**Background**

Valley co-operatives and mountain rescue clubs carry food, medicine and spares to huts and farms that have no winter road. They need a battery-electric delivery drone with a cargo box. It takes off and lands vertically, travels in a van with a crew of two, and is looked after in a plain club workshop.

**Goals**

- Carry up to 30 kg, in parcels up to 380 x 240 x 220 mm, whose weight may sit 25 mm off centre lengthwise.
- Hover for 24 minutes at 25 kg all-up on 2.7 kW, and for at least 5 minutes with 30 kg of cargo.
- Land under control after the loss of any one motor.
- Fly a programmed route beyond sight and send back a forward picture.
- Be loaded, given fresh batteries, and packed or unpacked by hand, without tools.
- Let the crew cut the motors from below the rotors, and by radio.

**Constraints**

- Landing pad: 2.5 m square.
- Packed for the van: within 1,400 x 1,400 mm, and 650 mm high.
- Mass with batteries and an empty box: 27 kg at most, for two people to lift.
- Supply: 44.4 V nominal, to suit the chargers that the clubs own.
- Use: outdoors, in light rain.
- Volume: 40 a year.
- Cost: 12,000 euros each to build, with no more than 3,000 euros of tooling in all.
- The maker is a small aircraft-equipment firm that welds, machines, forms sheet and assembles. Its suppliers cast, forge, mould, extrude, print, laminate, coat and build electronics.

The designer's answer:

**What has to be lifted**

I start from a mass budget of 20.9 kg with an empty box. Adding up the pieces brings it nearer 24 kg, an estimate until one is weighed, so I size for 24 + 30 = 54 kg, or 530 N.

The pad limits the discs. With 40 mm between neighbours, six discs filling 2.5 m total 3.07 m², eight only 2.76 m², and eight need two more motors and arms. Four large rotors would be simpler, but with one motor dead a quadcopter can at best come down spinning. Six it is.

A disc of stock 28 inch folding blades (710 mm) on a 750 mm radius leaves the 40 mm gap and spans 2 x (750 + 355) = 2,210 mm. Ideal hover power at 25 kg is about 1.6 kW for the six; with a blade efficiency of 0.7 and a drive efficiency of 0.85 that becomes 2.7 kW. At 54 kg the same sum gives 8.5 kW, or 190 A at 44.4 V.

Each rotor then needs about 1,200 W at the shaft. At 3,800 rpm (398 rad/s) that is 3.0 N·m, against 3.5 rated and 5.5 peak for a direct-drive outrunner. No reducer is needed. Thrust rises with speed squared, so 88 N at 3,800 rpm becomes 147 N at 4,900. Six give 882 N, 1.66 times the weight.

Four six-cell 16 Ah packs, in two series pairs, hold 1.42 kWh and weigh 7.8 kg. A 24 minute hover at 2.7 kW takes 1.08 kWh, or 76% of that; at 8.5 kW the same charge lasts 7 to 8 minutes. At the 480 A peak each pair gives 240 A, which is the packs' 15 C limit.

**Arms that fold past the cargo**

Folding the arms straight down fails: the rotor axis lies 441 mm from the fold pin, and the arms are only 412 mm above the ground. The cage's corner posts are also in the way. The arms therefore fold sideways, all the same way round, with the blades laid back along them.

Peak thrust puts 147 N x 441 mm = 65 N·m across the joint. A 6 mm steel pin on one side and a hand-turned lock screw on the other share it between two 8 mm ears. With the ears' middles 32 mm apart, and if the two share equally, each pin sees about 1.0 kN at each ear. The same lock screw moves to a second seat to hold the folded arm. Fork and socket are milled from 7075.

The arm is 30 x 1.2 mm 6061 tube. At the socket's mouth the bending is 147 N x 400 mm = 59 N·m, and the stress 78 MPa, against a yield of about 275. Six tubes weigh 0.73 kg. Carbon tubes of the same size would save 0.3 kg, and the mass limit does not make me pay for that.

**A hub that is box, heat sink and dry room**

Two aluminium decks stand 40 mm apart on six forks and six pocketed walls. Each arm's moment reaches the decks as a couple of 147 N x 454 mm / 41.4 mm = 1.6 kN, carried by two dowels in each deck. Thrust compresses the upper deck, so that one is 1.52 mm thick and the lower 1.21.

The speed controllers could sit under the motors, but then battery leads with only the 250 A fuses to protect them would cross six folds. I put them on the lower deck, which cools them. Only phase and lamp leads cross, in a 13 mm conduit through 22 mm holes with rounded edges, and a loop in the hub gives the length that folding draws out.

Each pack pair has its own 250 A switch and fuse, so either pair can carry the 190 A hover alone. A latching button under the belly and a switched output of the receiver each open both switches without the flight controller. The flight controller stands on gel dampers. An LTE modem carries the forward camera's picture.

**A cage that sets the balance**

The cage hangs from two square rails on four M5 bolts. Ribs in the hub carry the bolts' load toward the walls, so the thin decks need not bend. Welding would soften the 1 mm T6 tube at every joint, so the 22 cage tubes are sawn and bonded into nylon fittings. Rivets locate the tees and hangers.

The floor rests on four 20 mm bearers. At full thrust, with the load spread evenly, each carries about 122 N; taken at the middle of 400 mm, that is 12 N·m and 45 MPa.

The box slides in at the rear over a level floor. Two stops on thumb screws set it in 10 mm steps, up to 30 mm either way. A gate shuts behind it and an elastic net holds it down.

**Forty aircraft and 3,000 euros of tooling**

The cage takes 26 corner, tee and gate fittings in seven shapes. Seven injection moulds would break the tooling limit many times over, so these are sintered from PA12 powder, which also allows sockets in three directions. The canopy is vacuum-formed ASA over one male tool, with 5 degrees of draft. Decks, tray, floor and stops are laser-cut sheet, the last three folded. Forks, walls and mounts are milled. The bell and motor base are turned round a bought stator and magnet ring. The box is folded card, cheap enough to throw away.

**Putting it together, and getting back in**

Motors and arms are built on the bench, the cage beside them. Forks, walls and ribs go onto the lower deck, then the electronics. The arms are pinned and wired while the hub is open, and the upper deck closes it. The cage is bolted under, and the last plugs are made through a hatch. The battery tray covers that hatch, so avionics work starts with lifting out the packs and undoing four bolts. I accept that to keep the packs central.

**Check against the brief**

- **30 kg payload:** thrust is met on fresh packs at 1.66 times the weight, less as they run down. The fold joint is to be tested. If clamping gives no help, the lock screw bends at about 1.0 kN x 8 mm / 26 mm³ = 310 MPa, and at up to twice that, 620 MPa, if the fold pin's plastic bushes give way first. Plain 303 bar is sure of only about 190 MPa, so the screw is turned from 42CrMo4, quenched and tempered to yield at 750 MPa or more, with a zinc flake coat against the rain. It still needs a proof load.
- **Parcel size:** met, with 427 x 264 x 247 mm clear between the glue tabs.
- **Weight 25 mm off centre:** met to within 5 mm by the stops, if the parcel is packed so that it cannot slide in the box.
- **24 minutes on 2.7 kW, 5 minutes at 30 kg:** both times are met on paper, with warm packs and sea-level air, to be tested. The 2.7 kW isn't shown: the sum gives 2,680 W, on assumed efficiencies. What the rotors draw, also in mountain air, and what the packs give in winter cold must be measured before release, and blades, motors or packs changed if they fall short. With the aircraft near 24 kg, 25 kg all-up leaves 1 kg at most for cargo.
- **Loss of a motor:** missed at 30 kg. With the opposite motor throttled back, four give 588 N against 530 N, too little to steer with. With 20 kg the weight is 432 N, and a controlled landing, perhaps without hold of the heading, is to be tested. For the same 588 / 432 = 1.36 times the weight at 30 kg, each rotor must give at least 1.36 x 530 / 4 = 180 N, at which six draw about 480 x (180 / 147)^1.5 = 650 A. Release waits for a landing shown with one motor dead on run-down packs, and above 20 kg also for stronger motors, controllers and blades and a supply to match, from packs to plugs, with the mass and the fold joints worked out again. The model still has the present motors, controllers, blades, supply and fold joints.
- **Route and picture:** to be tested.
- **By hand, without tools:** met, with knobs on the arm and gate locks, thumb screws on the canopy and stops, and straps and hand plugs on the packs. Folding one arm alone first needs the next arm's stowed blades turned aside.
- **Motor cut:** provided in both ways, to be tested.
- **Pad:** met, 2,210 mm.
- **Packed size:** met, within a 1,245 mm circle and 562 mm high.
- **Mass:** about 24 kg by estimate, under 27; to be weighed.
- **44.4 V:** met in the aircraft, by two 22.2 V packs in series. Charging stays open: the packs come out singly, and the model lacks a lead to join two for the clubs' chargers. It must be designed to suit those before release.
- **Light rain:** gaskets, walls sealed to the forks and seven drains protect the hub, but the lead holes at the folds are open round their conduits; to be tested. The card box is the weak spot. A polythene bag is to go with each aircraft, though it isn't in the model yet; in the wet the crew draw it over the box and tuck its mouth underneath before the box slides in, and the net holds it down.
- **40 a year:** met by processes that need no dies.
- **Build cost and tooling:** not costed, so neither the 12,000 nor the 3,000 euros is shown; suppliers' prices have to settle that before release. Stock tube, laser-cut sheet, sintered fittings and a single vacuum-forming tool serve both.

design.py (build123d, millimetres) builds the pieces and their assembly, and ends with product, the parts list, where each made piece names the folder of its shop programs. Its other words: bodies: what moves as one, the first standing still; joins: how the copies of a body hold; joints: a tree, each at 0 in the pose drawn; stops: copies that meet at the end of a range; cables: drawn only; order: each copy with the way it comes from, and how far; show: about six seconds of the product at work; carries: the load of its use; yearly: how many are made in a year; spec: the ratings, loads, sizes and flows of such a product; drives: what moves each axis; tools: tool points with their payload; balances: it walks, flies, swims or balances. Part 1 of 4:

FILE: design.py
"""Cargo hexacopter: six rotors on folding arms, batteries under a canopy, a netted box in a tube cage.

The nose is at -x. On an arm, x runs outward, y to the side of the fold pin and z up.
"""
import math
from functools import cache

from build123d import *


# ---------------------------------------------------------------- standards
CLEAR = {3: 3.4, 4: 4.5, 5: 5.5}  # ISO 273, medium
PITCH = {3: 0.5, 4: 0.7, 5: 0.8, 8: 1.25, 16: 1}  # ISO 261
THIN, SHEET, PLATE = 1.21, 1.52, 3.04  # stock aluminium sheet
LEAD_IN = 0.4
DOWEL_D, DOWEL_L, DOWEL_IN, DOWEL_SEAT, DOWEL_DRILL, DOWEL_HOLE = 3, 6, 4.5, 5, (2.8, 5.6), 3.1  # ISO 2338, in a reamed seat
RIVET_HOLE, RIVET_GRIP, RIVET_SINK = 3.3, 3.4, 5.2  # 3.2 mm blind rivets

# ---------------------------------------------------------------- layout
ARM_ANGLES = (30, 90, 150, 210, 270, 330)
SIDE_ANGLES = (0, 60, 120, 180, 240, 300)
ARM_Z = 412
ROTOR_R = 750
PROP_D, PROP_PITCH = 710, 234  # 28 x 9.2 inch

# ---------------------------------------------------------------- hub
HUB_H = 40
FACE_R, FACE_W = 300, 72  # the joint face at each corner
APOTHEM = FACE_R * math.cos(math.pi / 6) + FACE_W / 4
DECK_LIP, DECK_CORNER_R = 2, 4
FLOOR_Z, CEILING_Z = ARM_Z - HUB_H / 2, ARM_Z + HUB_H / 2
BELLY_Z, DECK_Z = FLOOR_Z - THIN, CEILING_Z + SHEET  # the thrust compresses the upper deck, which is the thicker
HATCH, HATCH_R, HATCH_RIM, HATCH_COVER_T = (220, 190), 20, 13, 1.5
HATCH_SCREW_INSET, HATCH_SCREW_PITCH = 7, (78, 66)
GASKET_T, GASKET_SQUEEZE, CLINCH_HOLE = 3, 1, 4.2
WALL_L, WALL_T, WALL_SKIN = 203.4, 6.35, 1
BAY_PITCH, BAY_L, BAY_H, RIB_W, BAY_R = 65, 57, 34, 2.5, 2.5
BAY_X = (-BAY_PITCH, 0, BAY_PITCH)
WALL_SCREW_X = [(k - 1.5) * BAY_PITCH for k in range(4)]
WALL_TAP = 8
WALL_DOWEL_X, HUB_RIB_DOWEL = 88, 28
FORK_DOWEL_Y = {1: 30, -1: 27}  # above and below; they differ so that a fork goes in one way up only
DRAIN_D, DRAIN_R = 4, 280
SPACER_D, SPACER_BORE = 10, 5.3
HUB_RIB_T, HUB_RIB_POST, HUB_RIB_REACH, HUB_RIB_SCREW, HUB_RIB_WINDOW = 9.5, 5, 59, 54.5, (45, 32)

# ---------------------------------------------------------------- arm fold
FORK_T, WING_L, FORK_INNER_R = 9, 17, 6.5
FORK_SCREW_Y, WING_SCREW, FORK_TAP = 18, 11, 10.5
PIN_X, PIN_Y, PIN_D = 9, 28, 6
EAR_R, EAR_T = 8, 8
WIRE_WAY, WIRE_EDGE_R = 22, 3
FORK_POCKET_Y, FORK_POCKET, FORK_WEB = 29.5, (15, 24, 5), 2.5
FOLD, STOP_RIB_L, STOP_RIB_H, PARK_HOLE = 90, 31, 8, 6.8
JOINT_GAP = 0.2  # the two pins alone set the open arm
BUSH_D, BUSH_L, BUSH_FLANGE_D, BUSH_FLANGE_T = 8, 8, 12, 1  # ISO 3547 flanged bush 6 x 8 x 8
FOLD_PLAY = 0.2  # between the ears; the lock screw takes it up
KNUCKLE_H = HUB_H - 2 * (EAR_T + BUSH_FLANGE_T) - FOLD_PLAY
KNUCKLE_R = 10
SOCKET_D, SOCKET_FLATS, SOCKET_L, SOCKET_FLOOR = 36, 34, 50, 5
LUG_H, LUG_R = HUB_H - 2 * EAR_T - FOLD_PLAY, 7
ARM_RIVET_X = 34
LOCK_THREAD, LOCK_BORE, LOCK_PLAY, LOCK_L, LOCK_NECK, LOCK_TAPER = 8, 6.5, 0.06, 46, 2, (1, 3.5)
KNOB_D, KNOB_T, STEM_D, STEM_L, LOCK_WASHER_BORE, LOCK_WASHER_T = 18, 5, 12, 3, 6.2, 2.5
ARM_D, ARM_WALL = 30, 1.2
BOND = 0.2

# ---------------------------------------------------------------- motor mount
MOUNT_L, MOUNT_W, MOUNT_TOP, MOUNT_BOTTOM, MOUNT_R = 70, 48, 17, -22, 5
COVER_WALL, COVER_PLAY = 1.2, 0.3
CLAMP_D, CLAMP_L, CLAMP_END, CLAMP_LUG_Z = 35, 28, -31, MOUNT_BOTTOM + COVER_PLAY
CLAMP_BORE, SLIT_W, STOP_T, BULKHEAD_T = ARM_D + 0.1, 1.6, 3, 2.5
PINCH_X, PINCH_Z, PINCH_SEAT, PINCH_HEAD_D = -48, -18.3, 6, 6
DOG_L, DOG_HOLE, DOG_BOSS = 8, 4.2, (20.5, 8)
PLATFORM_T, RIM_H, RIM_T, RIM_R = 3, 12, 2, 5
COVER_SCREW_Y, COVER_BOSS_D, COVER_TAP, WELL_D, WELL_ROOF = 17, 8, 7, 7, 2
MOTOR_SCREWS = [(x, y) for x in (-20, 20) for y in (-15, 15)]
SHAFT_RELIEF_D, LEAD_SLOT_X, LEAD_SLOT = 20, 26, (9.5, 23, 3.3)  # the relief clears the shaft collar by 2.2 all round
PHASE_PLUG, PHASE_PLUG_X, PHASE_PITCH = (32, 20, 8), -8, 6.3
SADDLE_X, SADDLE_W, SADDLE_HOLE_Z = -15, 6, 11.5
CABLE_TIE_X, CABLE_TIE_W, CABLE_TIE_T, CABLE_TIE_HEAD = -18, 2.5, 1, (4.5, 4.5, 3.5)
LIGHT_X = 27
VENT_Y, VENT = 9, (7, 2.5)
ARM_START = FACE_R + SOCKET_FLOOR
ARM_L = ROTOR_R + CLAMP_END - ARM_START

# ---------------------------------------------------------------- motor, heights above the mount
BASE_D, BASE_T, BASE_H, BASE_RIM, BASE_SPOKE, BASE_HUB_D = 76, 5.5, 27, 2.5, 10, 36
WINDOW_R = 3.5
BEARING_BORE, BEARING_D, BEARING_W, INNER_RING_D, OUTER_RING_BORE = 12, 24, 6, 15.8, 16.4  # 6901
BEARING_Z = (3, BASE_H - BEARING_W)
HOUSING_D, JOURNAL_D = BEARING_D + 0.02, BEARING_BORE + 0.01  # H7 and k6
BASE_BORE, PRELOAD_GAP, PRELOAD_H, PRELOAD_BORE, PRELOAD_STRIP, PRELOAD_TURNS = 21, 1.6, 1.8, 18.5, 0.2, 3
STATOR_D, STATOR_BORE, STATOR_Z, STATOR_H, SLOTS, COIL_OVERHANG = 81, 30, 8.5, 18, 36, 2
STATOR_SHOULDER_D = 33
RING_D, RING_BORE, RING_Z, MAGNET_BORE, MAGNETS = 88, 85.6, 7.5, 82, 42
BELL_NOSE_Z, BELL_BOSS_Z, BELL_WEB_Z, BELL_RIM_Z, BELL_TOP_Z, BELL_SEAT_Z = BASE_H, 28, 29.2, 31.2, 33, 34
BELL_NOSE_D, BELL_BOSS_D, BELL_WINDOW, BELL_SPOKE, BELL_SPOKES, BELL_CHAMFER = 15.6, 32, (38, 79), 7, 6, 1
GLUE_LINE = 0.06
SHAFT_END_Z, SHAFT_PRESS, SHAFT_HEAD_D, SHAFT_HEAD_T, SHAFT_TAP = BEARING_Z[0] + 0.2, 0.04, 15, 2, 10

# ---------------------------------------------------------------- propeller
PIVOT_X, PIVOT_D, PIVOT_L, PIVOT_THREAD_L, PLATE_PIVOT_D = 23, 6, 14, 5, 6.1
O_RING, GROOVE, GROOVE_DEPTH, BLADE_LIFT = (12, 1.5), (11.8, 15.8), 1.1, 0.1
ROOT_W, ROOT_T, NECK_L, WASHER_T = 26, 8, 28, 0.5
HUB_T, HUB_W, HUB_END_R, BLOCK_R = 7, 30, 10, 1
BLOCK_L, BLOCK_H = 2 * PIVOT_X - ROOT_W, ROOT_T + 2 * WASHER_T + BLADE_LIFT
PIVOT_SEAT = PIVOT_L - BLOCK_H - PLATE
HUB_SCREWS = [(x, y) for x in (-5.75, 5.75) for y in (-10, 10)]
HUB_RECESS, HUB_HOLLOW = (SHAFT_HEAD_D + 0.05, SHAFT_HEAD_T + 0.5), 13
HUB_Z = MOUNT_TOP + BELL_SEAT_Z
BLADE_Z = HUB_Z + HUB_T + BLADE_LIFT + WASHER_T
BLADE_FOLD = 90
# radius, chord, thickness, angle (None: that of the pitch)
BLADE_ROWS = ((46, 24, 6.6, 0), (60, 30, 6.5, 8), (80, 49, 6, 18), (105, 63, 5.5, None), (150, 61, 4.8, None),
              (200, 53, 4, None), (250, 44, 3.2, None), (300, 35, 2.5, None), (340, 27, 1.9, None), (PROP_D / 2 - 1, 21, 1.5, None))

# ---------------------------------------------------------------- canopy and batteries
CANOPY_APOTHEM, CANOPY_H, CANOPY_CORNER_R, CANOPY_TOP_R, CANOPY_DRAFT = 188, 128, 100, 55, 5
CANOPY_WALL, CANOPY_BRIM, CANOPY_SCREW_R, CANOPY_TAB_R = 1.05, 15, 210, 10
CANOPY_SCREW_ANGLES = (60, 120, 240, 300)
PACK = (195, 70, 80)  # 6S 16 Ah
PACK_Y = [(k - 1.5) * PACK[1] for k in range(4)]
EDGE_PAD = (180, 16, 3)
TRAY_L, TRAY_W = PACK[0] + 2 * (EDGE_PAD[2] + THIN), 4 * PACK[1] + 2 * (EDGE_PAD[2] + THIN)
TRAY_H, BEND_R, RELIEF = 26, 1.3, 3
TRAY_WINDOW, TRAY_WINDOW_X = (62, 54), (-35, 35)
TRAY_POST_H, FOAM_T, FOAM_W = 8, 6, 26
TRAY_POSTS = [(x, y) for x in (-80, 80) for y in (-120, 120)]
TRAY_Z = DECK_Z + TRAY_POST_H
PACK_Z = TRAY_Z + THIN + FOAM_T
STRAP_X, STRAP_W, STRAP_T = 50, 25, 1.5
INLET_X, INLET_Y, INLET_BODY, INLET_FLANGE, INLET_SCREW_X = 154, (-54, -18, 18, 54), (40, 20, 13), (60, 28, 2), 25
INLET_PLAY, INLET_GASKET_T, INLET_SQUEEZE = 0.6, 1.5, 0.5
PLUG_H, PLUG_NOSE, PLUG_KEY, POLE_X = 26, (35, 15, 11), 4, 10
INLET_Z = DECK_Z + INLET_GASKET_T - INLET_SQUEEZE

# ---------------------------------------------------------------- avionics
BOARD_APOTHEM, BOARD_T, BOARD_CORNER_R, BOARD_POST_H, BOARD_POST_R, BOARD_HOLE = 62, 2.6, 6, 10, 55, 3.2
BOARD_POST_ANGLES = (60, 120, 240, 300)
BOARD_Z = FLOOR_Z + BOARD_POST_H
OUTLET_R, OUTLET = 50, (42, 21, 10.5)  # XT90, mated
OUTLET_PINS, OUTLET_HOLE = (OUTLET_R + 3.5, 5.45), 3.8
SIGNAL_AT = (53, 18)  # beside each outlet
TERMINALS = {"minus A": ((52, -7.2), 0), "minus B": ((52, 7.2), 0), "plus A": ((20, -15), -10), "plus B": ((20, 15), 10)}  # place and angle
TERMINAL, TERMINAL_PINS, TERMINAL_PITCH, TERMINAL_HOLE, LUG_Z, LUG_REACH = (13, 13, 11), 5, 2.54, 1.5, 15.5, 20
FEED_AT, CONTROL_AT = [(-14, 24), (-14, -24)], (-40, 0)
ESC_R, ESC_Y, ESC_SIZE, ESC_SCREW_X, PAD_T = 207.5, 32, (85, 36, 19), 35, 0.5
ESC_SIDES = (1, -1, -1, 1, 1, -1)  # the side of each arm's line on which its controller lies
CONTROLLER_X, CONTROLLER, DAMPED_PLATE, DAMPER_GRID, DAMPER = -122, (46, 64, 17), (64, 90), (52, 78), (10, 14)
CONTROLLER_SCREW_Y, DAMPER_WAIST, DAMPER_TAP = 22, (5, 2.4), 5.3
PORT, PORT_PITCH = (10, 4.5, 4), (12, 7)
REGULATORS, REGULATOR = [(-48, -96), (-48, 96)], (44, 26, 12)
RECEIVER_AT, RECEIVER = (-148, -48), (24, 40, 11)
SWITCHES, SWITCH = [(218, -29), (218, 29)], (56, 36, 16)
FUSES, FUSE = [(111, -29), (111, 29)], (42, 20, 33)
UNIT_SCREW_X, UNIT_EAR_R, UNIT_EAR_T = 11, 5, 3
MAST_AT, MAST_D, MAST_H, MAST_THREADS, ANTENNA = (-138, 56), 12, 90, ((4, 10.5), (5, 14)), (50, 14)
STOP_AT, STOP_D, STOP_L = (258, 0), 16, 24  # M16 x 1 panel bush
GROMMET_HOLE, SHEATHED = 8, 3.5  # each grommet grips one cable
MODEM_R, MODEM_ANGLE, MODEM = 252, 330, (66, 100, 32)
MODEM_LEADS, MODEM_GROMMET_Y = (-28, -14, 0), -76
CANOPY_GROMMETS = {"antenna": (-168, 30), "receiver": (-170, -9), "motor cut": (-128, -100)}
LOWER_GROMMETS = {"camera": (-260, -14), "rangefinder": (-260, 0), "compass": (-260, 14)}

CAGE_X, CAGE_Y, CAGE_LOW, CAGE_HIGH = 297, 200, 22, 302
TUBE_D, BAR_D, TUBE_WALL = 20, 16, 1
FITTING_WALL, FITTING_PLAY, FITTING_LEAD_IN = 3, 0.4, 1
RIVET_SEAT_R, RIVET_SEAT_D = 12.1, 7.5
CORNER_BALL_D, CORNER_FLOOR, CORNER_L, CORNER_BOLT, CORNER_GRIP = 27, 11, 38, 27, 24.6
TEE_H, TEE_FLOOR, TEE_L = 30, 12, 36
MID_Z = 83
GATE_Z = MID_Z + TEE_H
GATE_LOCK, GATE_FLOOR, GATE_SWING, HINGE_H, COLLAR_H = 28, 46, 270, 60, 12
TONGUE_W, TONGUE_EDGE, CATCH_WALL, CATCH_LEAD_IN, GATE_HOLE, INSERT_HOLE = 14, 1.5, 4, 6, 7, 9
FINGER_X, FINGER = 54, (14, 8, 38)
BEARER_PITCH, BEARER_BOSS_D = 120, 25.4
BEARER_X = [(k - 1.5) * BEARER_PITCH for k in range(4)]
CARGO_FLOOR, RIVET_Y = (600, 306, 16), 143
CARGO_WINDOW, CARGO_WINDOW_PITCH = (96, 72), 86
CARGO_FLOOR_Z = CAGE_LOW + TUBE_D / 2
CARGO_STOP, STOP_BEND_R, STOP_HOLES, STOP_NUT_X = (57, 110, 22), 1.6, (20, 30, 40, 50), (235, 265)
SKID_X, SKID_L, SKID_D, SKID_MOUTH, SKID_SOLE, SKID_HOLLOW = 225, 40, 26, 17, 22, (15, 5.5)
RAIL_Z, RAIL, RAIL_WALL, RAIL_CORNER_R, RAIL_L = 354, 20, 1.5, 2, 532
RAIL_POSTS = [(x, y) for x in (-78, 78) for y in (-CAGE_Y, CAGE_Y)]
HUB_RIB_ANGLES = (240, 120, 300, 60)  # from each post to the nearest wall
RAIL_PLUG_L, RAIL_PLUG_CAP, RAIL_PLUG_WINDOW = 46, 1.5, (22, 12)
RAIL_POST_D, RAIL_POST_H = 16, BELLY_Z - RAIL_Z - RAIL / 2
SPIGOT_HOLE, SPIGOT_D, SPIGOT_L = 8, 7.9, RAIL - RAIL_WALL
HANGER_X, HANGER_L, HANGER_RING_L, HANGER_WEB, HANGER_BOLT_X, HANGER_WALL = 242, 44, 22, 8, 16.5, 2.3
NOSE_X, NOSE_TOP, NOSE_BOTTOM, NOSE_W, NOSE_SCREW_Y = -38, 4, -18, 50, 19
NOSE_WINDOW_X, NOSE_WINDOW, COMPASS_L = 12, (14, 16, 3), 28
CAMERA, RANGEFINDER, LENS_Z, LENS_D = (46, 64, 66), (44, 56, 42), 38, 26

# ---------------------------------------------------------------- cargo
BOX_X, BOX_L, BOX_W, BOX_H, CARD_T, TAB_W, SKIRT_H = 30, 430, 270, 250, 1.5, 25, 28
BOX_Z = CARGO_FLOOR_Z + THIN
LID_L, LID_W = BOX_L + 4 * CARD_T, BOX_W + 4 * CARD_T
CORD_D, KNOT_D, TIE_D = 4, 6.6, 8

ON, UNDER = (Align.CENTER, Align.CENTER, Align.MIN), (Align.CENTER, Align.CENTER, Align.MAX)
FLIP = Rot(180, 0, 0)


# ================================================================ helpers
def turned(point, angle):
    """A point of the plan, turned about the centre."""
    p = Vector(*point).rotate(Axis.Z, angle)
    return (p.X, p.Y)


def at(origin, z, x=None):
    return Plane(origin, x_dir=x, z_dir=z).location


def pair(centre, half, angle=0):
    """Two screw places, one on each side of a centre."""
    dx, dy = turned((half, 0), angle)
    return [(centre[0] + s * dx, centre[1] + s * dy) for s in (-1, 1)]


def drilled(d, depth):
    Cylinder(d / 2, depth, align=UNDER, mode=Mode.SUBTRACT)


def tapped(d, depth):
    """A blind thread, drilled three pitches deeper."""
    drilled(d, depth)
    drilled(d - PITCH[d], depth + 3 * PITCH[d])


def dowel_seat():
    drilled(DOWEL_D, DOWEL_SEAT)
    drilled(*DOWEL_DRILL)


def mouth(d):
    """The lead-in of a sintered socket."""
    Cone(d / 2 - FITTING_LEAD_IN, d / 2 + FITTING_LEAD_IN, 2 * FITTING_LEAD_IN, align=UNDER, mode=Mode.SUBTRACT)


def rivet_seat():
    """A spot face and a hole in a fitting's ring, along z from the tube's axis."""
    with Locations((0, 0, RIVET_SEAT_R)):
        Cylinder(RIVET_SEAT_D / 2, FITTING_WALL, align=ON, mode=Mode.SUBTRACT)
        drilled(RIVET_HOLE, FITTING_WALL)


def circles(shape, d):
    return shape.filter_by(GeomType.CIRCLE).filter_by(lambda e: abs(2 * e.radius - d) < 0.01)


def revolved(outline):
    """A turned piece from its half section, in radius and height."""
    with BuildPart() as piece:
        with BuildSketch(Plane.XZ):
            Polygon(*outline, align=None)
        revolve(axis=Axis.Z)
    return piece.part


def sleeve(d, bore, length, edge=0.0):
    with BuildPart() as piece:
        with BuildSketch():
            Circle(d / 2)
            Circle(bore / 2, mode=Mode.SUBTRACT)
        extrude(amount=length)
        if edge:
            chamfer(edges().filter_by(GeomType.CIRCLE).group_by(SortBy.RADIUS)[-1], edge)
    return piece.part


def channel(plane, width, height, t, r):
    """The section of a sheet with two upturned edges, standing on its outside."""
    with BuildSketch(plane) as section:
        with Locations((0, height)):
            RectangleRounded(width, 2 * height, r + t)
            RectangleRounded(width - 2 * t, 2 * (height - t), r, mode=Mode.SUBTRACT)
        with Locations((0, 2 * height)):
            Rectangle(2 * width, 2 * height, mode=Mode.SUBTRACT)
    return section.sketch


def hexagon(apothem, corner_r):
    with BuildSketch() as outline:
        RegularPolygon(apothem, 6, major_radius=False, rotation=30)
        fillet(vertices(), corner_r)
    return outline.sketch


def cased(size, screws, corner_r=3, edge_r=1):
    """A bought unit's case, with M3 threads in its underside."""
    with BuildPart() as case:
        with BuildSketch():
            RectangleRounded(size[0], size[1], corner_r)
        extrude(amount=size[2])
        fillet(edges().group_by(Axis.Z)[-1], edge_r)
        with Locations(*[Pos(*p) * FLIP for p in screws]):
            drilled(3, 6)
    return case.part


def ear_holes(size, centre=(0, 0), angle=0):
    return pair(centre, size[1] / 2 + UNIT_EAR_R, angle + 90)


def eared(size, corner_r=3, edge_r=1):
    """A bought unit's case, with an ear at each end for a screw from above."""
    with BuildPart() as case:
        with BuildSketch():
            RectangleRounded(size[0], size[1], corner_r)
        extrude(amount=size[2])
        fillet(edges().group_by(Axis.Z)[-1], edge_r)
        with BuildSketch():
            SlotCenterToCenter(size[1] + 2 * UNIT_EAR_R, 2 * UNIT_EAR_R, rotation=90)
        extrude(amount=UNIT_EAR_T)
        with Locations(*ear_holes(size)):
            Hole(CLEAR[3] / 2)
    return case.part


# ================================================================ hub
FORK_CORNER = Vector(0, FACE_W / 2)
WING_ALONG, WING_INWARD = Vector(1, 0).rotate(Axis.Z, 120), Vector(1, 0).rotate(Axis.Z, 210)
WING_HOLE = FORK_CORNER + WING_ALONG * WING_SCREW + WING_INWARD * FORK_T / 2
FORK_HOLES = [(x, s * y) for x, y in ((-FORK_T / 2, FORK_SCREW_Y), (WING_HOLE.X, WING_HOLE.Y)) for s in (-1, 1)]
FORK_SCREWS = [turned((FACE_R + x, y), a) for a in ARM_ANGLES for x, y in FORK_HOLES]
WALL_SCREWS = [turned((APOTHEM - WALL_T / 2, x), a) for a in SIDE_ANGLES for x in WALL_SCREW_X]
WALL_SCREWS += [pair(post, HUB_RIB_SCREW, a)[1] for post, a in zip(RAIL_POSTS, HUB_RIB_ANGLES)]
FORK_DOWELS = {side: pair((-FORK_T / 2, 0), y, 90) for side, y in FORK_DOWEL_Y.items()}  # they carry the arms' moment into the decks
UPPER_DOWELS, LOWER_DOWELS = ([turned((FACE_R + x, y), a) for a in ARM_ANGLES for x, y in FORK_DOWELS[side]] for side in (1, -1))
LOWER_DOWELS += [turned((APOTHEM - WALL_T / 2, s * WALL_DOWEL_X), a) for a in SIDE_ANGLES for s in (-1, 1)]
LOWER_DOWELS += [pair(post, HUB_RIB_DOWEL, a)[1] for post, a in zip(RAIL_POSTS, HUB_RIB_ANGLES)]
DRAINS = [(0, 0)] + [turned((DRAIN_R, 0), a) for a in ARM_ANGLES]
SPACERS = [*TRAY_POSTS, MAST_AT]
BOARD_POSTS = [turned((BOARD_POST_R, 0), a) for a in BOARD_POST_ANGLES]
PLATE_DAMPERS = [(s * DAMPER_GRID[0] / 2, t * DAMPER_GRID[1] / 2) for s in (-1, 1) for t in (-1, 1)]
DAMPERS = [(CONTROLLER_X + x, y) for x, y in PLATE_DAMPERS]
UNIT_HOLES = pair((0, 0), UNIT_SCREW_X)
CONTROLLER_HOLES = pair((0, 0), CONTROLLER_SCREW_Y, 90)
INLET_HOLES = pair((0, 0), INLET_SCREW_X)
ESC_HOLES = pair((0, 0), ESC_SCREW_X)
ESC_PLACES = [(turned((ESC_R, s * ESC_Y), a), a) for s, a in zip(ESC_SIDES, ARM_ANGLES)]
MODEM_AT = turned((MODEM_R, 0), MODEM_ANGLE)
MODEM_GROMMETS = [turned((MODEM_R + x, MODEM_GROMMET_Y), MODEM_ANGLE) for x in MODEM_LEADS]
UPPER_GROMMETS = [*CANOPY_GROMMETS.values(), *MODEM_GROMMETS]
LOWER_UNIT_SCREWS = BOARD_POSTS + DAMPERS + [p for unit in (*REGULATORS, *FUSES, *SWITCHES) for p in pair(unit, UNIT_SCREW_X)]
LOWER_UNIT_SCREWS += [p for centre, a in ESC_PLACES for p in pair(centre, ESC_SCREW_X, a)]
UPPER_UNIT_SCREWS = [p for y in INLET_Y for p in pair((INLET_X, y), INLET_SCREW_X)] + ear_holes(MODEM, MODEM_AT, MODEM_ANGLE) + ear_holes(RECEIVER, RECEIVER_AT)
CANOPY_SCREWS = [turned((CANOPY_SCREW_R, 0), a) for a in CANOPY_SCREW_ANGLES]
HATCH_SCREWS = [p for k in (-1, 0, 1) for p in pair((k * HATCH_SCREW_PITCH[0], 0), HATCH[1] / 2 + HATCH_SCREW_INSET, 90)
                + pair((0, k * HATCH_SCREW_PITCH[1]), HATCH[0] / 2 + HATCH_SCREW_INSET)]
CLINCH_NUTS = CANOPY_SCREWS + HATCH_SCREWS + UPPER_UNIT_SCREWS


def deck_outline():
    """What both decks share: the outline and the holes for forks, walls, ribs and spacers."""
    half = FACE_W / 2 + DECK_LIP * math.tan(math.pi / 6)
    with BuildSketch() as deck:
        Polygon(*[turned((FACE_R + DECK_LIP, s * half), a) for a in ARM_ANGLES for s in (-1, 1)], align=None)
        fillet(vertices(), DECK_CORNER_R)
        for places, size in ((FORK_SCREWS, 4), (WALL_SCREWS, 3), (SPACERS + RAIL_POSTS, 5)):
            with Locations(*places):
                Circle(CLEAR[size] / 2, mode=Mode.SUBTRACT)
    return deck.sketch


def hatch_outline(rim=0):
    with BuildSketch() as outline:
        RectangleRounded(HATCH[0] + 2 * rim, HATCH[1] + 2 * rim, HATCH_R + rim)
    return outline.sketch


def inlet_opening():
    with BuildSketch() as opening:
        RectangleRounded(INLET_BODY[0] + INLET_PLAY, INLET_BODY[1] + INLET_PLAY, 1)
    return opening.sketch


def make_lower_deck():
    # It is the heat sink of the speed controllers, and drains at its middle and at each corner.
    with BuildPart() as deck:
        extrude(deck_outline(), amount=THIN)
        with Locations(*LOWER_UNIT_SCREWS):
            Hole(CLEAR[3] / 2)
        for places, d in ((LOWER_GROMMETS.values(), GROMMET_HOLE), (LOWER_DOWELS, DOWEL_HOLE), (DRAINS, DRAIN_D), ([STOP_AT], STOP_D + 0.2)):
            with Locations(*places):
                Hole(d / 2)
    return deck.part


def make_upper_deck():
    # The board and the units near it are unscrewed from the belly, and come out through the hatch.
    with BuildPart() as deck:
        extrude(deck_outline(), amount=SHEET)
        extrude(hatch_outline(), amount=SHEET, mode=Mode.SUBTRACT)
        with Locations(*UPPER_GROMMETS):
            Hole(GROMMET_HOLE / 2)
        with Locations(*CLINCH_NUTS):
            Hole(CLINCH_HOLE / 2)  # M3 self-clinching nuts
        with Locations(*UPPER_DOWELS):
            Hole(DOWEL_HOLE / 2)
        for y in INLET_Y:
            extrude(Pos(INLET_X, y) * inlet_opening(), amount=SHEET, mode=Mode.SUBTRACT)
    return deck.part


def make_avionics_cover():
    with BuildPart() as cover:
        extrude(hatch_outline(HATCH_RIM), amount=HATCH_COVER_T)
        with Locations(*HATCH_SCREWS):
            Hole(CLEAR[3] / 2)
    return cover.part


def make_cover_gasket():
    # Closed-cell foam, squeezed by a third.
    with BuildPart() as gasket:
        extrude(hatch_outline(HATCH_RIM), amount=GASKET_T)
        extrude(hatch_outline(), amount=GASKET_T, mode=Mode.SUBTRACT)
        with Locations(*HATCH_SCREWS):
            Hole(CLEAR[3] / 2)
    return gasket.part


def bay_pockets():
    """The four pockets between one bay's crossed ribs."""
    slant = math.degrees(math.atan2(BAY_H, BAY_L))
    with BuildSketch() as bay:
        Rectangle(BAY_L, BAY_H)
        for angle in (slant, -slant):
            Rectangle(2 * BAY_L, RIB_W, rotation=angle, mode=Mode.SUBTRACT)
        fillet(vertices(), BAY_R)
    return bay.sketch


def make_hub_wall():
    with BuildPart() as wall:
        Box(WALL_L, HUB_H, WALL_T, align=ON)
        for x in BAY_X:
            extrude(Pos(x, 0, WALL_SKIN) * bay_pockets(), amount=WALL_T, dir=(0, 0, 1), mode=Mode.SUBTRACT)
        with Locations(*[at((x, s * HUB_H / 2, WALL_T / 2), (0, s, 0)) for x in WALL_SCREW_X for s in (-1, 1)]):
            tapped(3, WALL_TAP)
        with Locations(*[at((s * WALL_DOWEL_X, -HUB_H / 2, WALL_T / 2), (0, -1, 0)) for s in (-1, 1)]):
            drilled(DOWEL_D, DOWEL_SEAT)
    return wall.part


def rib_outline():
    with BuildSketch() as outline:
        with Locations((-HUB_RIB_POST, 0)):
            Rectangle(HUB_RIB_POST + HUB_RIB_REACH, HUB_H, align=(Align.MIN, Align.CENTER))
    return outline.sketch


def rib_window():
    with BuildSketch() as window:
        with Locations((HUB_RIB_POST, 0)):
            RectangleRounded(*HUB_RIB_WINDOW, 5, align=(Align.MIN, Align.CENTER))
    return window.sketch


def make_hub_rib():
    # It takes a rail post's share of the cargo to the hub's wall, so that the decks need not bend.
    with BuildPart() as rib:
        extrude(rib_outline(), amount=HUB_RIB_T)
        extrude(rib_window(), amount=HUB_RIB_T, mode=Mode.SUBTRACT)
        with Locations(at((0, HUB_H / 2, HUB_RIB_T / 2), (0, 1, 0))):
            drilled(SPACER_BORE, HUB_H)
        with Locations(*[at((HUB_RIB_SCREW, s * HUB_H / 2, HUB_RIB_T / 2), (0, s, 0)) for s in (-1, 1)]):
            tapped(3, WALL_TAP)
        with Locations(at((HUB_RIB_DOWEL, -HUB_H / 2, HUB_RIB_T / 2), (0, -1, 0))):
            drilled(DOWEL_D, DOWEL_SEAT)
    return rib.part


def make_hub_spacer():
    return sleeve(SPACER_D, SPACER_BORE, HUB_H, LEAD_IN)


def make_tray_post():
    return sleeve(SPACER_D, SPACER_BORE, TRAY_POST_H, LEAD_IN)


RAIL_POST_OUTSIDE = [(SPIGOT_D / 2 - LEAD_IN, -SPIGOT_L), (SPIGOT_D / 2, LEAD_IN - SPIGOT_L), (SPIGOT_D / 2, 0), (RAIL_POST_D / 2 - LEAD_IN, 0),
                     (RAIL_POST_D / 2, LEAD_IN), (RAIL_POST_D / 2, RAIL_POST_H - LEAD_IN), (RAIL_POST_D / 2 - LEAD_IN, RAIL_POST_H)]


def make_rail_post():
    # Its spigot stands on the rail's lower wall, so that the bolt cannot crush the rail.
    return revolved([(SPACER_BORE / 2, -SPIGOT_L), *RAIL_POST_OUTSIDE, (SPACER_BORE / 2, RAIL_POST_H)])


# ================================================================ arm
WING_TIP = FORK_CORNER + WING_ALONG * WING_L
PARK_Y = WING_TIP.Y - EAR_R
LOCK_SEATS = [(PIN_X, -PIN_Y), (PIN_X, PARK_Y)]  # for the open arm, and for the folded one


def fork_plan():
    """The fork from above: a front wall, two wings that continue the hub's sides, the ears, and the horn that stops the fold."""
    inner = Vector(-FORK_T, FACE_W / 2 - FORK_T * math.tan(math.pi / 6))
    half = [FORK_CORNER, WING_TIP, WING_TIP + WING_INWARD * FORK_T, inner]
    with BuildSketch() as plan:
        Polygon((0, WING_TIP.Y), *half[1:], *[(p.X, -p.Y) for p in reversed(half)], align=None)
        fillet(vertices().filter_by_position(Axis.X, -FORK_T - 0.1, -FORK_T + 0.1).filter_by_position(Axis.Y, -FACE_W / 2, FACE_W / 2), FORK_INNER_R)
        for first, last in ((-PIN_Y, -PIN_Y), (PIN_Y, PARK_Y)):
            with Locations((0, first - EAR_R)):
                Rectangle(PIN_X, last - first + 2 * EAR_R, align=(Align.MIN, Align.MIN))
        with Locations(LOCK_SEATS[0]):
            Circle(EAR_R)
        with Locations((PIN_X, (PIN_Y + PARK_Y) / 2)):
            SlotCenterToCenter(PARK_Y - PIN_Y, 2 * EAR_R, rotation=90)
        fillet(vertices().filter_by(lambda v: math.dist((v.X, v.Y), (0, -FACE_W / 2)) < 0.01), FORK_INNER_R)
    return plan.sketch


def fork_pockets():
    with BuildSketch(Plane.YZ.offset(-FORK_WEB)) as pockets:
        with Locations((-FORK_POCKET_Y, 0), (FORK_POCKET_Y, 0)):
            RectangleRounded(*FORK_POCKET)
    return pockets.sketch


def make_arm_fork():
    with BuildPart() as fork:
        extrude(fork_plan(), amount=HUB_H / 2, both=True)
        Box(PIN_X + EAR_R, 2 * FACE_W, HUB_H - 2 * EAR_T, align=(Align.MIN, Align.CENTER, Align.CENTER), mode=Mode.SUBTRACT)
        extrude(fork_pockets(), amount=2 * FORK_T, dir=(-1, 0, 0), mode=Mode.SUBTRACT)
        with Locations((PIN_X, PIN_Y)):
            Hole(PIN_D / 2)
        with Locations(*[(*seat, HUB_H / 2) for seat in LOCK_SEATS]):
            Hole(LOCK_BORE / 2)
            drilled(LOCK_THREAD, EAR_T)  # M8 in the upper ear
        with Locations(*[at((x, y, s * HUB_H / 2), (0, 0, s)) for x, y in FORK_HOLES for s in (-1, 1)]):
            tapped(4, FORK_TAP)
        with Locations(*[at((x, y, s * HUB_H / 2), (0, 0, s)) for s, places in FORK_DOWELS.items() for x, y in places]):
            dowel_seat()
        with Locations(Plane.YZ):
            Hole(WIRE_WAY / 2)
        fillet(circles(edges(), WIRE_WAY), WIRE_EDGE_R)
    return fork.part


def socket_section(knuckle_h=0, lug_h=0):
    """The socket across the arm: the tube's boss, with knuckle and lock lug of those heights."""
    with BuildSketch() as section:
        Circle(SOCKET_D / 2)
        if lug_h:
            Rectangle(PIN_Y + LUG_R, lug_h, align=(Align.MAX, Align.CENTER))
        if knuckle_h:
            Rectangle(PIN_Y + PIN_X, knuckle_h, align=(Align.MIN, Align.CENTER))
            fillet(vertices().filter_by(lambda v: abs(math.hypot(v.X, v.Y) - SOCKET_D / 2) < 0.01), FORK_INNER_R)
        Rectangle(4 * SOCKET_D, SOCKET_FLATS, mode=Mode.INTERSECT)
    return section.sketch


SOCKET_STEPS = (((), SOCKET_L), ((STOP_RIB_H,), STOP_RIB_L), ((KNUCKLE_H, LUG_H), 2 * PIN_X))  # each section, and where it ends
PARK_AT = (PIN_X + PARK_Y - PIN_Y, PIN_Y)


def make_arm_socket():
    # When the arm is folded, the rib that continues the knuckle meets the fork's horn, and the lock screw is moved over to pin it there.
    with BuildPart() as socket:
        for heights, end in SOCKET_STEPS:
            extrude(Plane.YZ.offset(JOINT_GAP) * socket_section(*heights), amount=end - JOINT_GAP, dir=(1, 0, 0))
        fillet(edges().filter_by(Axis.Z).group_by(Axis.Y)[-1].sort_by(Axis.X)[0], KNUCKLE_R)
        fillet(edges().filter_by(Axis.Z).group_by(Axis.Y)[0], LUG_R)
        with Locations(Plane.YZ.offset(SOCKET_L)):
            drilled(ARM_D + BOND, SOCKET_L - SOCKET_FLOOR)
            Hole(WIRE_WAY / 2)
        chamfer(circles(edges(), ARM_D + BOND).sort_by(Axis.X)[-1], LEAD_IN)
        fillet(circles(edges(), WIRE_WAY).sort_by(Axis.X)[0], WIRE_EDGE_R)
        for place, d in (((PIN_X, PIN_Y), BUSH_D), (LOCK_SEATS[0], LOCK_BORE), (PARK_AT, PARK_HOLE), ((ARM_RIVET_X, 0), RIVET_HOLE)):
            with Locations(place):
                Hole(d / 2)
    return socket.part


LOCK_R, KNOB_EDGE, LOCK_THREAD_END = (LOCK_BORE - LOCK_PLAY) / 2, 0.7, -LOCK_NECK - EAR_T - FOLD_PLAY
LOCK_PIN = [(LOCK_R - LOCK_TAPER[0], -LOCK_L), (LOCK_R, LOCK_TAPER[1] - LOCK_L), (LOCK_R, LOCK_THREAD_END),
            (LOCK_THREAD / 2 - 0.2, LOCK_THREAD_END), (LOCK_THREAD / 2, LOCK_THREAD_END + 0.2)]
LOCK_RELIEF = [(LOCK_THREAD / 2, -LOCK_NECK), (LOCK_R, -LOCK_NECK), (LOCK_R, 0)]
LOCK_KNOB = [(STEM_D / 2, 0), (STEM_D / 2, STEM_L), (KNOB_D / 2 - KNOB_EDGE, STEM_L), (KNOB_D / 2, STEM_L + KNOB_EDGE)]
LOCK_TOP = [(KNOB_D / 2 - KNOB_EDGE, STEM_L + KNOB_T), (KNOB_D / 2, STEM_L + KNOB_T - KNOB_EDGE)]


def make_lock_screw():
    # Its tapered end finds the holes and is the joint's second pin, and the thread's end presses the lug onto the lower ear.
    # The knob is knurled; the neck keeps a rubber washer, whose friction stops the screw from shaking loose.
    return revolved([(0, -LOCK_L), *LOCK_PIN, *LOCK_RELIEF, *LOCK_KNOB, *LOCK_TOP[::-1], (0, STEM_L + KNOB_T)])


ARM_CROSS_HOLE, ARM_DOG_HOLE = ARM_RIVET_X - SOCKET_FLOOR, ROTOR_R + PINCH_X - ARM_START


def make_arm_tube():
    with BuildPart() as tube:
        with BuildSketch(Plane.YZ):
            Circle(ARM_D / 2)
            Circle(ARM_D / 2 - ARM_WALL, mode=Mode.SUBTRACT)
        extrude(amount=ARM_L)
        with Locations((ARM_CROSS_HOLE, 0)):
            Hole(RIVET_HOLE / 2)
        with Locations(at((ARM_DOG_HOLE, ARM_D / 2, 0), (0, 1, 0))):
            drilled(DOG_HOLE, ARM_D / 2)
    return tube.part


COVER_SCREWS = pair((0, 0), COVER_SCREW_Y, 90)
COVER_Z, RIM_Z, PLATFORM_Z = MOUNT_BOTTOM - COVER_WALL, MOUNT_TOP - RIM_H, MOUNT_TOP - PLATFORM_T
PLATFORM_INSET, PHASE_PLUG_Z = COVER_WALL + COVER_PLAY, RIM_Z - PHASE_PLUG[2]
CLAMP_START, STOP_END = CLAMP_END - CLAMP_L, CLAMP_END + STOP_T
BULKHEAD_X, PLATFORM_W = STOP_END - BULKHEAD_T, MOUNT_W - 2 * PLATFORM_INSET


def mount_plan(inset=0):
    with BuildSketch() as plan:
        RectangleRounded(MOUNT_L - 2 * inset, MOUNT_W - 2 * inset, MOUNT_R - inset)
    return plan.sketch


def tangent_point(point, r, turn):
    """Where a line from a point touches a circle about the origin."""
    return turned((r, 0), math.degrees(math.atan2(point[1], point[0]) + turn * math.acos(r / math.hypot(*point))))


def clamp_section():
    """The collar across the arm: a ring, drawn out to a lug below for the pinch screw and to a boss beside for the dog screw."""
    reach, width = DOG_BOSS
    with BuildSketch() as section:
        Circle(CLAMP_D / 2)
        for first, last in (((-PINCH_SEAT, CLAMP_LUG_Z), (PINCH_SEAT, CLAMP_LUG_Z)), ((reach, -width / 2), (reach, width / 2))):
            Polygon((0, 0), tangent_point(first, CLAMP_D / 2, -1), first, last, tangent_point(last, CLAMP_D / 2, 1), align=None)
        with Locations((0, MOUNT_TOP)):
            Rectangle(MOUNT_W, MOUNT_W, align=(Align.CENTER, Align.MIN), mode=Mode.SUBTRACT)
    return section.sketch


def bulkhead_section():
    """The collar, spread out to the platform's width."""
    half, (reach, width) = PLATFORM_W / 2, DOG_BOSS
    with BuildSketch() as section:
        add(clamp_section())
        Polygon((0, 0), (reach, -width / 2), (half, RIM_Z), (half, MOUNT_TOP), (-half, MOUNT_TOP), (-half, RIM_Z), tangent_point((-half, RIM_Z), CLAMP_D / 2, 1), align=None)
    return section.sketch


def platform_plan():
    with BuildSketch() as plan:
        with Locations((BULKHEAD_X, 0)):
            Rectangle(MOUNT_L / 2 - PLATFORM_INSET - BULKHEAD_X, PLATFORM_W, align=(Align.MIN, Align.CENTER))
        fillet(vertices().group_by(Axis.X)[-1], MOUNT_R - PLATFORM_INSET)
    return plan.sketch


def platform_pocket():
    with BuildSketch() as pocket:
        with Locations((STOP_END, 0)):
            Rectangle(MOUNT_L / 2 - PLATFORM_INSET - RIM_T - STOP_END, PLATFORM_W - 2 * RIM_T, align=(Align.MIN, Align.CENTER))
        with Locations(*COVER_SCREWS):
            Circle(COVER_BOSS_D / 2, mode=Mode.SUBTRACT)
        SlotCenterPoint((STOP_END, 0), (SADDLE_X, 0), SADDLE_W, mode=Mode.SUBTRACT)
        fillet(vertices().filter_by(lambda v: abs(v.Y) > COVER_SCREW_Y + 1 or v.X < STOP_END + 1), RIM_R)
    return pocket.sketch


def roof_openings():
    with BuildSketch() as openings:
        Circle(SHAFT_RELIEF_D / 2)
        with Locations((LEAD_SLOT_X, 0)):
            RectangleRounded(*LEAD_SLOT)
    return openings.sketch


def make_motor_mount():
    # A split collar on the tube's end carries the motor's platform, which a rim stiffens.
    # The motor's plug is strapped to a saddle under the platform, clear of the shaft; the strap's hole is drilled through the rim.
    with BuildPart() as mount:
        extrude(Plane.YZ.offset(CLAMP_START) * clamp_section(), amount=BULKHEAD_X - CLAMP_START, dir=(1, 0, 0))
        extrude(Plane.YZ.offset(BULKHEAD_X) * bulkhead_section(), amount=BULKHEAD_T, dir=(1, 0, 0))
        extrude(Pos(0, 0, RIM_Z) * platform_plan(), amount=RIM_H, dir=(0, 0, 1))
        extrude(Pos(0, 0, RIM_Z) * platform_pocket(), amount=PLATFORM_Z - RIM_Z, dir=(0, 0, 1), mode=Mode.SUBTRACT)
        with Locations(at((CLAMP_START, 0, 0), (-1, 0, 0))):
            drilled(CLAMP_BORE, CLAMP_L)
            drilled(WIRE_WAY, CLAMP_L + STOP_T + 1)
        chamfer(circles(edges(), CLAMP_BORE).sort_by(Axis.X)[0], LEAD_IN)
        with Locations(*MOTOR_SCREWS):
            Hole(CLEAR[4] / 2)
        extrude(roof_openings(), amount=MOUNT_TOP, dir=(0, 0, 1), mode=Mode.SUBTRACT)
        with Locations(*[Pos(*p, RIM_Z) * FLIP for p in COVER_SCREWS]):
            tapped(3, COVER_TAP)
        with Locations(at((PINCH_X, MOUNT_W / 2, PINCH_Z), (0, 1, 0))):
            drilled(PINCH_HEAD_D, MOUNT_W / 2 - PINCH_SEAT)
            drilled(CLEAR[3], MOUNT_W / 2)
            drilled(3, MOUNT_W)
        with Locations(at((PINCH_X, MOUNT_W / 2, 0), (0, 1, 0))):
            drilled(4, MOUNT_W / 2)
        with Locations(at((CABLE_TIE_X, MOUNT_W / 2, SADDLE_HOLE_Z), (0, 1, 0))):
            drilled(CLEAR[3], MOUNT_W / 2 + SADDLE_W)
        with Locations((CLAMP_START, 0)):
            Box(STOP_END - CLAMP_START, SLIT_W, -MOUNT_BOTTOM, align=(Align.MIN, Align.CENTER, Align.MAX), mode=Mode.SUBTRACT)
    return mount.part


def make_mount_cover():
    # It comes off downward with two screws, and hangs on the lamp's slack leads.
    with BuildPart() as cover:
        extrude(Pos(0, 0, COVER_Z) * mount_plan(), amount=MOUNT_TOP - COVER_PLAY - COVER_Z)
        extrude(Pos(0, 0, MOUNT_BOTTOM) * mount_plan(COVER_WALL), amount=MOUNT_TOP - MOUNT_BOTTOM, mode=Mode.SUBTRACT)
        with BuildSketch(Plane.YZ.offset(-MOUNT_L / 2)):
            add(clamp_section())
            with Locations((-CLAMP_D / 2, 0)):
                Rectangle(CLAMP_D / 2 + DOG_BOSS[0], MOUNT_TOP, align=(Align.MIN, Align.MIN))
            offset(amount=COVER_PLAY, kind=Kind.INTERSECTION)
        extrude(amount=MOUNT_R, mode=Mode.SUBTRACT)
        with Locations(*[(*p, COVER_Z) for p in COVER_SCREWS]):
            Cylinder(WELL_D / 2 + COVER_WALL, RIM_Z - COVER_Z, align=ON)
            Cylinder(WELL_D / 2, RIM_Z - WELL_ROOF - COVER_Z, align=ON, mode=Mode.SUBTRACT)
            Hole(CLEAR[3] / 2)
        with BuildSketch(Plane.XY.offset(COVER_Z)):
            with Locations((LIGHT_X, -VENT_Y), (LIGHT_X, VENT_Y)):
                SlotOverall(*VENT)
            with Locations((LIGHT_X, 0)):
                Circle(5.2 / 2)  # 5 mm lamp
        extrude(amount=COVER_WALL, mode=Mode.SUBTRACT)
    return cover.part


def make_phase_plug():
    # Both halves, mated, as one piece
    with BuildPart() as plug:
        Box(*PHASE_PLUG, align=ON)
        fillet(edges().filter_by(Axis.X), 0.5)
    return plug.part


def make_cable_tie():
    # Drawn tight round the plug's socket half and through the saddle.
    half, top = PHASE_PLUG[1] / 2, SADDLE_HOLE_Z - math.sqrt(CLEAR[3] ** 2 - CABLE_TIE_W ** 2) / 2 - PHASE_PLUG_Z
    with BuildPart() as tie:
        with BuildSketch(Plane.YZ) as loop:
            Polygon((-half, 0), (half, 0), (half, PHASE_PLUG[2]), (SADDLE_W / 2, top), (-SADDLE_W / 2, top), (-half, PHASE_PLUG[2]), align=None)
            inside = loop.sketch_local
            offset(amount=CABLE_TIE_T)
            add(inside, mode=Mode.SUBTRACT)
        extrude(amount=CABLE_TIE_W / 2, both=True)
        Box(*CABLE_TIE_HEAD, align=UNDER)
    return tie.part


# ================================================================ motor
def windows(inner_d, outer_d, spoke_w, spoke_angles):
    with BuildSketch() as sketch:
        Circle(outer_d / 2)
        Circle(inner_d / 2, mode=Mode.SUBTRACT)
        for angle in spoke_angles:
            Rectangle(2 * outer_d, spoke_w, rotation=angle, mode=Mode.SUBTRACT)
        fillet(vertices(), WINDOW_R)
    return sketch.sketch


def base_windows():
    slant = math.degrees(math.atan2(MOTOR_SCREWS[-1][1], MOTOR_SCREWS[-1][0]))
    return windows(BASE_HUB_D, BASE_D - 2 * BASE_RIM, BASE_SPOKE, (slant, -slant))


def bell_windows():
    return windows(*BELL_WINDOW, BELL_SPOKE, [360 * k / BELL_SPOKES for k in range(BELL_SPOKES // 2)])


STATOR_SEAT_D, PRELOAD_Z = STATOR_BORE - GLUE_LINE, BEARING_Z[1] - PRELOAD_GAP
BASE_OUTSIDE = [(STATOR_SEAT_D / 2 - LEAD_IN, BASE_H), (STATOR_SEAT_D / 2, BASE_H - LEAD_IN), (STATOR_SEAT_D / 2, STATOR_Z), (STATOR_SHOULDER_D / 2, STATOR_Z),
                (STATOR_SHOULDER_D / 2, BASE_T), (BASE_D / 2 - LEAD_IN, BASE_T), (BASE_D / 2, BASE_T - LEAD_IN), (BASE_D / 2, 0)]
BASE_LOWER_SEAT = [(HOUSING_D / 2 + LEAD_IN, 0), (HOUSING_D / 2, LEAD_IN), (HOUSING_D / 2, BEARING_Z[0] + BEARING_W), (BASE_BORE / 2, BEARING_Z[0] + BEARING_W)]
BASE_UPPER_SEAT = [(HOUSING_D / 2 + LEAD_IN, BASE_H), (HOUSING_D / 2, BASE_H - LEAD_IN), (HOUSING_D / 2, PRELOAD_Z), (BASE_BORE / 2, PRELOAD_Z)]

def make_motor_base():
    # The lower bearing is bonded and takes the thrust; the upper one slides, and a wave spring under it preloads both.
    with BuildPart() as base:
        add(revolved(BASE_OUTSIDE + BASE_LOWER_SEAT + BASE_UPPER_SEAT[::-1]))
        extrude(base_windows(), amount=BASE_T, dir=(0, 0, 1), mode=Mode.SUBTRACT)
        with Locations(*MOTOR_SCREWS):
            Hole(4 / 2)
    return base.part


BELL_SPIGOT_D = RING_BORE - GLUE_LINE
BELL_UNDERSIDE = [(BELL_NOSE_D / 2, BELL_NOSE_Z), (BELL_NOSE_D / 2, BELL_BOSS_Z), (BELL_BOSS_D / 2, BELL_BOSS_Z), (BELL_BOSS_D / 2, BELL_WEB_Z),
                  (BELL_SPIGOT_D / 2 - LEAD_IN, BELL_WEB_Z), (BELL_SPIGOT_D / 2, BELL_WEB_Z + LEAD_IN), (BELL_SPIGOT_D / 2, BELL_RIM_Z), (RING_D / 2, BELL_RIM_Z)]
BELL_TOPSIDE = [(BELL_WINDOW[0] / 2 - 1, BELL_SEAT_Z), (BELL_WINDOW[0] / 2 - 1, BELL_TOP_Z), (RING_D / 2 - BELL_CHAMFER, BELL_TOP_Z), (RING_D / 2, BELL_TOP_Z - BELL_CHAMFER)]
BELL_BORE = [(BEARING_BORE / 2 + LEAD_IN, BELL_SEAT_Z), (BEARING_BORE / 2, BELL_SEAT_Z - LEAD_IN), (BEARING_BORE / 2, BELL_NOSE_Z)]


def make_motor_bell():
    with BuildPart() as bell:
        add(revolved(BELL_UNDERSIDE + BELL_TOPSIDE[::-1] + BELL_BORE))
        extrude(bell_windows(), amount=BELL_SEAT_Z, dir=(0, 0, 1), mode=Mode.SUBTRACT)
        with Locations(*[(*p, BELL_SEAT_Z) for p in HUB_SCREWS]):
            Hole(3 / 2)
    return bell.part


SHAFT_TOP_Z = BELL_SEAT_Z + SHAFT_HEAD_T
SHAFT_OUTSIDE = [(JOURNAL_D / 2 - LEAD_IN, SHAFT_END_Z), (JOURNAL_D / 2, SHAFT_END_Z + LEAD_IN), (JOURNAL_D / 2, BELL_NOSE_Z),
                 ((BEARING_BORE + SHAFT_PRESS) / 2, BELL_NOSE_Z + LEAD_IN), ((BEARING_BORE + SHAFT_PRESS) / 2, BELL_SEAT_Z),
                 (SHAFT_HEAD_D / 2, BELL_SEAT_Z), (SHAFT_HEAD_D / 2, SHAFT_TOP_Z - LEAD_IN), (SHAFT_HEAD_D / 2 - LEAD_IN, SHAFT_TOP_Z)]


def make_motor_shaft():
    # The head holds the bell down against the thrust and centres the blade hub.
    with BuildPart() as shaft:
        add(revolved([(0, SHAFT_END_Z), *SHAFT_OUTSIDE, (0, SHAFT_TOP_Z)]))
        with Locations(Pos(0, 0, SHAFT_END_Z) * FLIP):
            tapped(5, SHAFT_TAP)
    return shaft.part


COLLAR_OUTSIDE = [(BEARING_BORE / 2 - 0.2, SHAFT_END_Z), (BEARING_BORE / 2 - 0.2, BEARING_Z[0]), (BELL_NOSE_D / 2, BEARING_Z[0]), (BELL_NOSE_D / 2, 0)]


def make_shaft_collar():
    # It seats on the shaft's end and takes the thrust into the lower bearing.
    return revolved([*COLLAR_OUTSIDE, (SPACER_BORE / 2, 0), (SPACER_BORE / 2, SHAFT_END_Z)])


def make_stator():
    yoke_r, coil_l, coil_w, shoe_t = 29, 9.5, 4.6, 1
    with BuildPart() as stator:
        with BuildSketch(Plane.XY.offset(STATOR_Z)):
            Circle(yoke_r)
            Circle(STATOR_BORE / 2, mode=Mode.SUBTRACT)
            with PolarLocations((yoke_r + STATOR_BORE / 2) / 2, 8):
                Circle(4.5, mode=Mode.SUBTRACT)
        extrude(amount=STATOR_H)
        with BuildSketch(Plane.XY.offset(STATOR_Z)):
            Circle(STATOR_D / 2)
            Circle(STATOR_D / 2 - shoe_t, mode=Mode.SUBTRACT)
            with PolarLocations(STATOR_D / 2, SLOTS, start_angle=180 / SLOTS):
                Rectangle(4 * shoe_t, 1.5, mode=Mode.SUBTRACT)
            with PolarLocations((yoke_r + STATOR_D / 2 - shoe_t) / 2, SLOTS):
                Rectangle(STATOR_D / 2 - yoke_r, 2)
        extrude(amount=STATOR_H)
        with BuildSketch(Plane.XY.offset(STATOR_Z - COIL_OVERHANG)):
            with PolarLocations(yoke_r + 0.4 + coil_l / 2, SLOTS):
                Rectangle(coil_l, coil_w)
        extrude(amount=STATOR_H + 2 * COIL_OVERHANG)
    return stator.part


def make_magnet_ring():
    with BuildPart() as ring:
        with BuildSketch(Plane.XY.offset(STATOR_Z)):
            Circle(RING_BORE / 2 + 0.5)
            Circle(MAGNET_BORE / 2, mode=Mode.SUBTRACT)
            with PolarLocations(RING_BORE / 2, MAGNETS):
                Rectangle(6, 1, mode=Mode.SUBTRACT)
        extrude(amount=STATOR_H)
        with BuildSketch(Plane.XY.offset(RING_Z)):
            Circle(RING_D / 2)
            Circle(RING_BORE / 2, mode=Mode.SUBTRACT)
        extrude(amount=BELL_RIM_Z - RING_Z)
    return ring.part


# ================================================================ propeller
def hub_plan():
    waist = (BLOCK_L / 2, HUB_W / 2)
    reach = Vector(*waist) - Vector(PIVOT_X, 0)
    angle = math.atan2(reach.Y, reach.X) - math.acos(HUB_END_R / reach.length)
    half = [(PIVOT_X + HUB_END_R * math.cos(angle), HUB_END_R * math.sin(angle)), waist]
    upper = half + [(-x, y) for x, y in reversed(half)]
    with BuildSketch() as plan:
        Polygon(*upper, *[(x, -y) for x, y in reversed(upper)], align=None)
        with Locations((-PIVOT_X, 0), (PIVOT_X, 0)):
            Circle(HUB_END_R)
    return plan.sketch


def hub_block():
    with BuildSketch() as block:
        RectangleRounded(BLOCK_L, HUB_W, BLOCK_R)
    return block.sketch


def make_blade_hub():
    # A folded blade's neck lies against the centre block; an O-ring under each root gives the pivot its friction.
    with BuildPart() as hub:
        extrude(hub_plan(), amount=HUB_T)
        extrude(hub_block(), amount=HUB_T + BLOCK_H)
        with Locations(*HUB_SCREWS):
            Hole(CLEAR[3] / 2)
        with Locations((-PIVOT_X, 0, HUB_T), (PIVOT_X, 0, HUB_T)):
            drilled(PIVOT_D, PIVOT_SEAT)
            Hole(5 / 2)
        with BuildSketch(Plane.XY.offset(HUB_T)):
            with Locations((-PIVOT_X, 0), (PIVOT_X, 0)):
                Circle(GROOVE[1] / 2)
                Circle(GROOVE[0] / 2, mode=Mode.SUBTRACT)
        extrude(amount=-GROOVE_DEPTH, mode=Mode.SUBTRACT)
        with Locations(FLIP):
            drilled(*HUB_RECESS)
            Hole(HUB_HOLLOW / 2)
        chamfer(circles(edges(), HUB_RECESS[0]).sort_by(Axis.Z)[0], LEAD_IN)
    return hub.part


def make_hub_plate():
    with BuildPart() as plate:
        extrude(hub_plan(), amount=PLATE)
        with Locations(*HUB_SCREWS):
            Hole(CLEAR[3] / 2)
        with Locations((-PIVOT_X, 0), (PIVOT_X, 0)):
            Hole(PLATE_PIVOT_D / 2)
    return plate.part


def aerofoil(radius, chord, thickness, angle):
    """A cambered section of the anticlockwise blade, its leading edge toward +y."""
    angle = math.degrees(math.atan(PROP_PITCH / (2 * math.pi * radius))) if angle is None else angle
    wing = min((radius - BLADE_ROWS[0][0]) / 50, 1)  # 0 at the neck, 1 on the open blade
    points = []
    for k in range(17):
        along, across = math.cos(k * math.pi / 8), math.sin(k * math.pi / 8)
        y = chord * (along / 2 - 0.12 * wing)
        z = thickness / 2 * across * (1 + 0.5 * wing * along) + 0.035 * wing * chord * (1 - along ** 2)
        points.append(Vector(0, y, z).rotate(Axis.X, angle) + Vector(radius - PIVOT_X, 0, ROOT_T / 2))
    return Face(Wire([Edge.make_spline(side, parameters=list(range(9))) for side in (points[:9], points[8:])]))


@cache
def make_anticlockwise_blade():
    with BuildPart() as blade:
        loft([aerofoil(*row) for row in BLADE_ROWS])
        with BuildSketch():
            with Locations((0.3 - ROOT_W / 2, 0)):
                Rectangle(NECK_L + ROOT_W / 2, ROOT_W, align=(Align.MIN, Align.CENTER))
            fillet(vertices().group_by(Axis.X)[0], ROOT_W / 2 - 0.1)
            fillet(vertices().group_by(Axis.X)[-1], 4)
        extrude(amount=ROOT_T)
        Hole(PIVOT_D / 2 + 0.02)
    return blade.part


def make_clockwise_blade():
    with BuildPart() as blade:
        add(mirror(make_anticlockwise_blade(), Plane.XZ, mode=Mode.PRIVATE))
    return blade.part


# ================================================================ canopy and batteries
def canopy_body(inset):
    with BuildPart() as body:
        extrude(hexagon(CANOPY_APOTHEM - inset, CANOPY_CORNER_R - inset), amount=CANOPY_H - inset, taper=CANOPY_DRAFT)
        fillet(edges().group_by(Axis.Z)[-1], CANOPY_TOP_R - inset)
    return body.part


def canopy_brim():
    # The thumb screws stand out on tabs, with room for fingers behind them.
    with BuildSketch() as brim:
        add(hexagon(CANOPY_APOTHEM + CANOPY_BRIM, CANOPY_CORNER_R + CANOPY_BRIM))
        for angle in CANOPY_SCREW_ANGLES[:2]:
            SlotCenterToCenter(2 * CANOPY_SCREW_R, 2 * CANOPY_TAB_R, rotation=angle)
        root = math.hypot(CANOPY_APOTHEM + CANOPY_BRIM, CANOPY_TAB_R)
        fillet(vertices().filter_by(lambda v: abs(math.hypot(v.X, v.Y) - root) < 0.01), 6)
    return brim.sketch
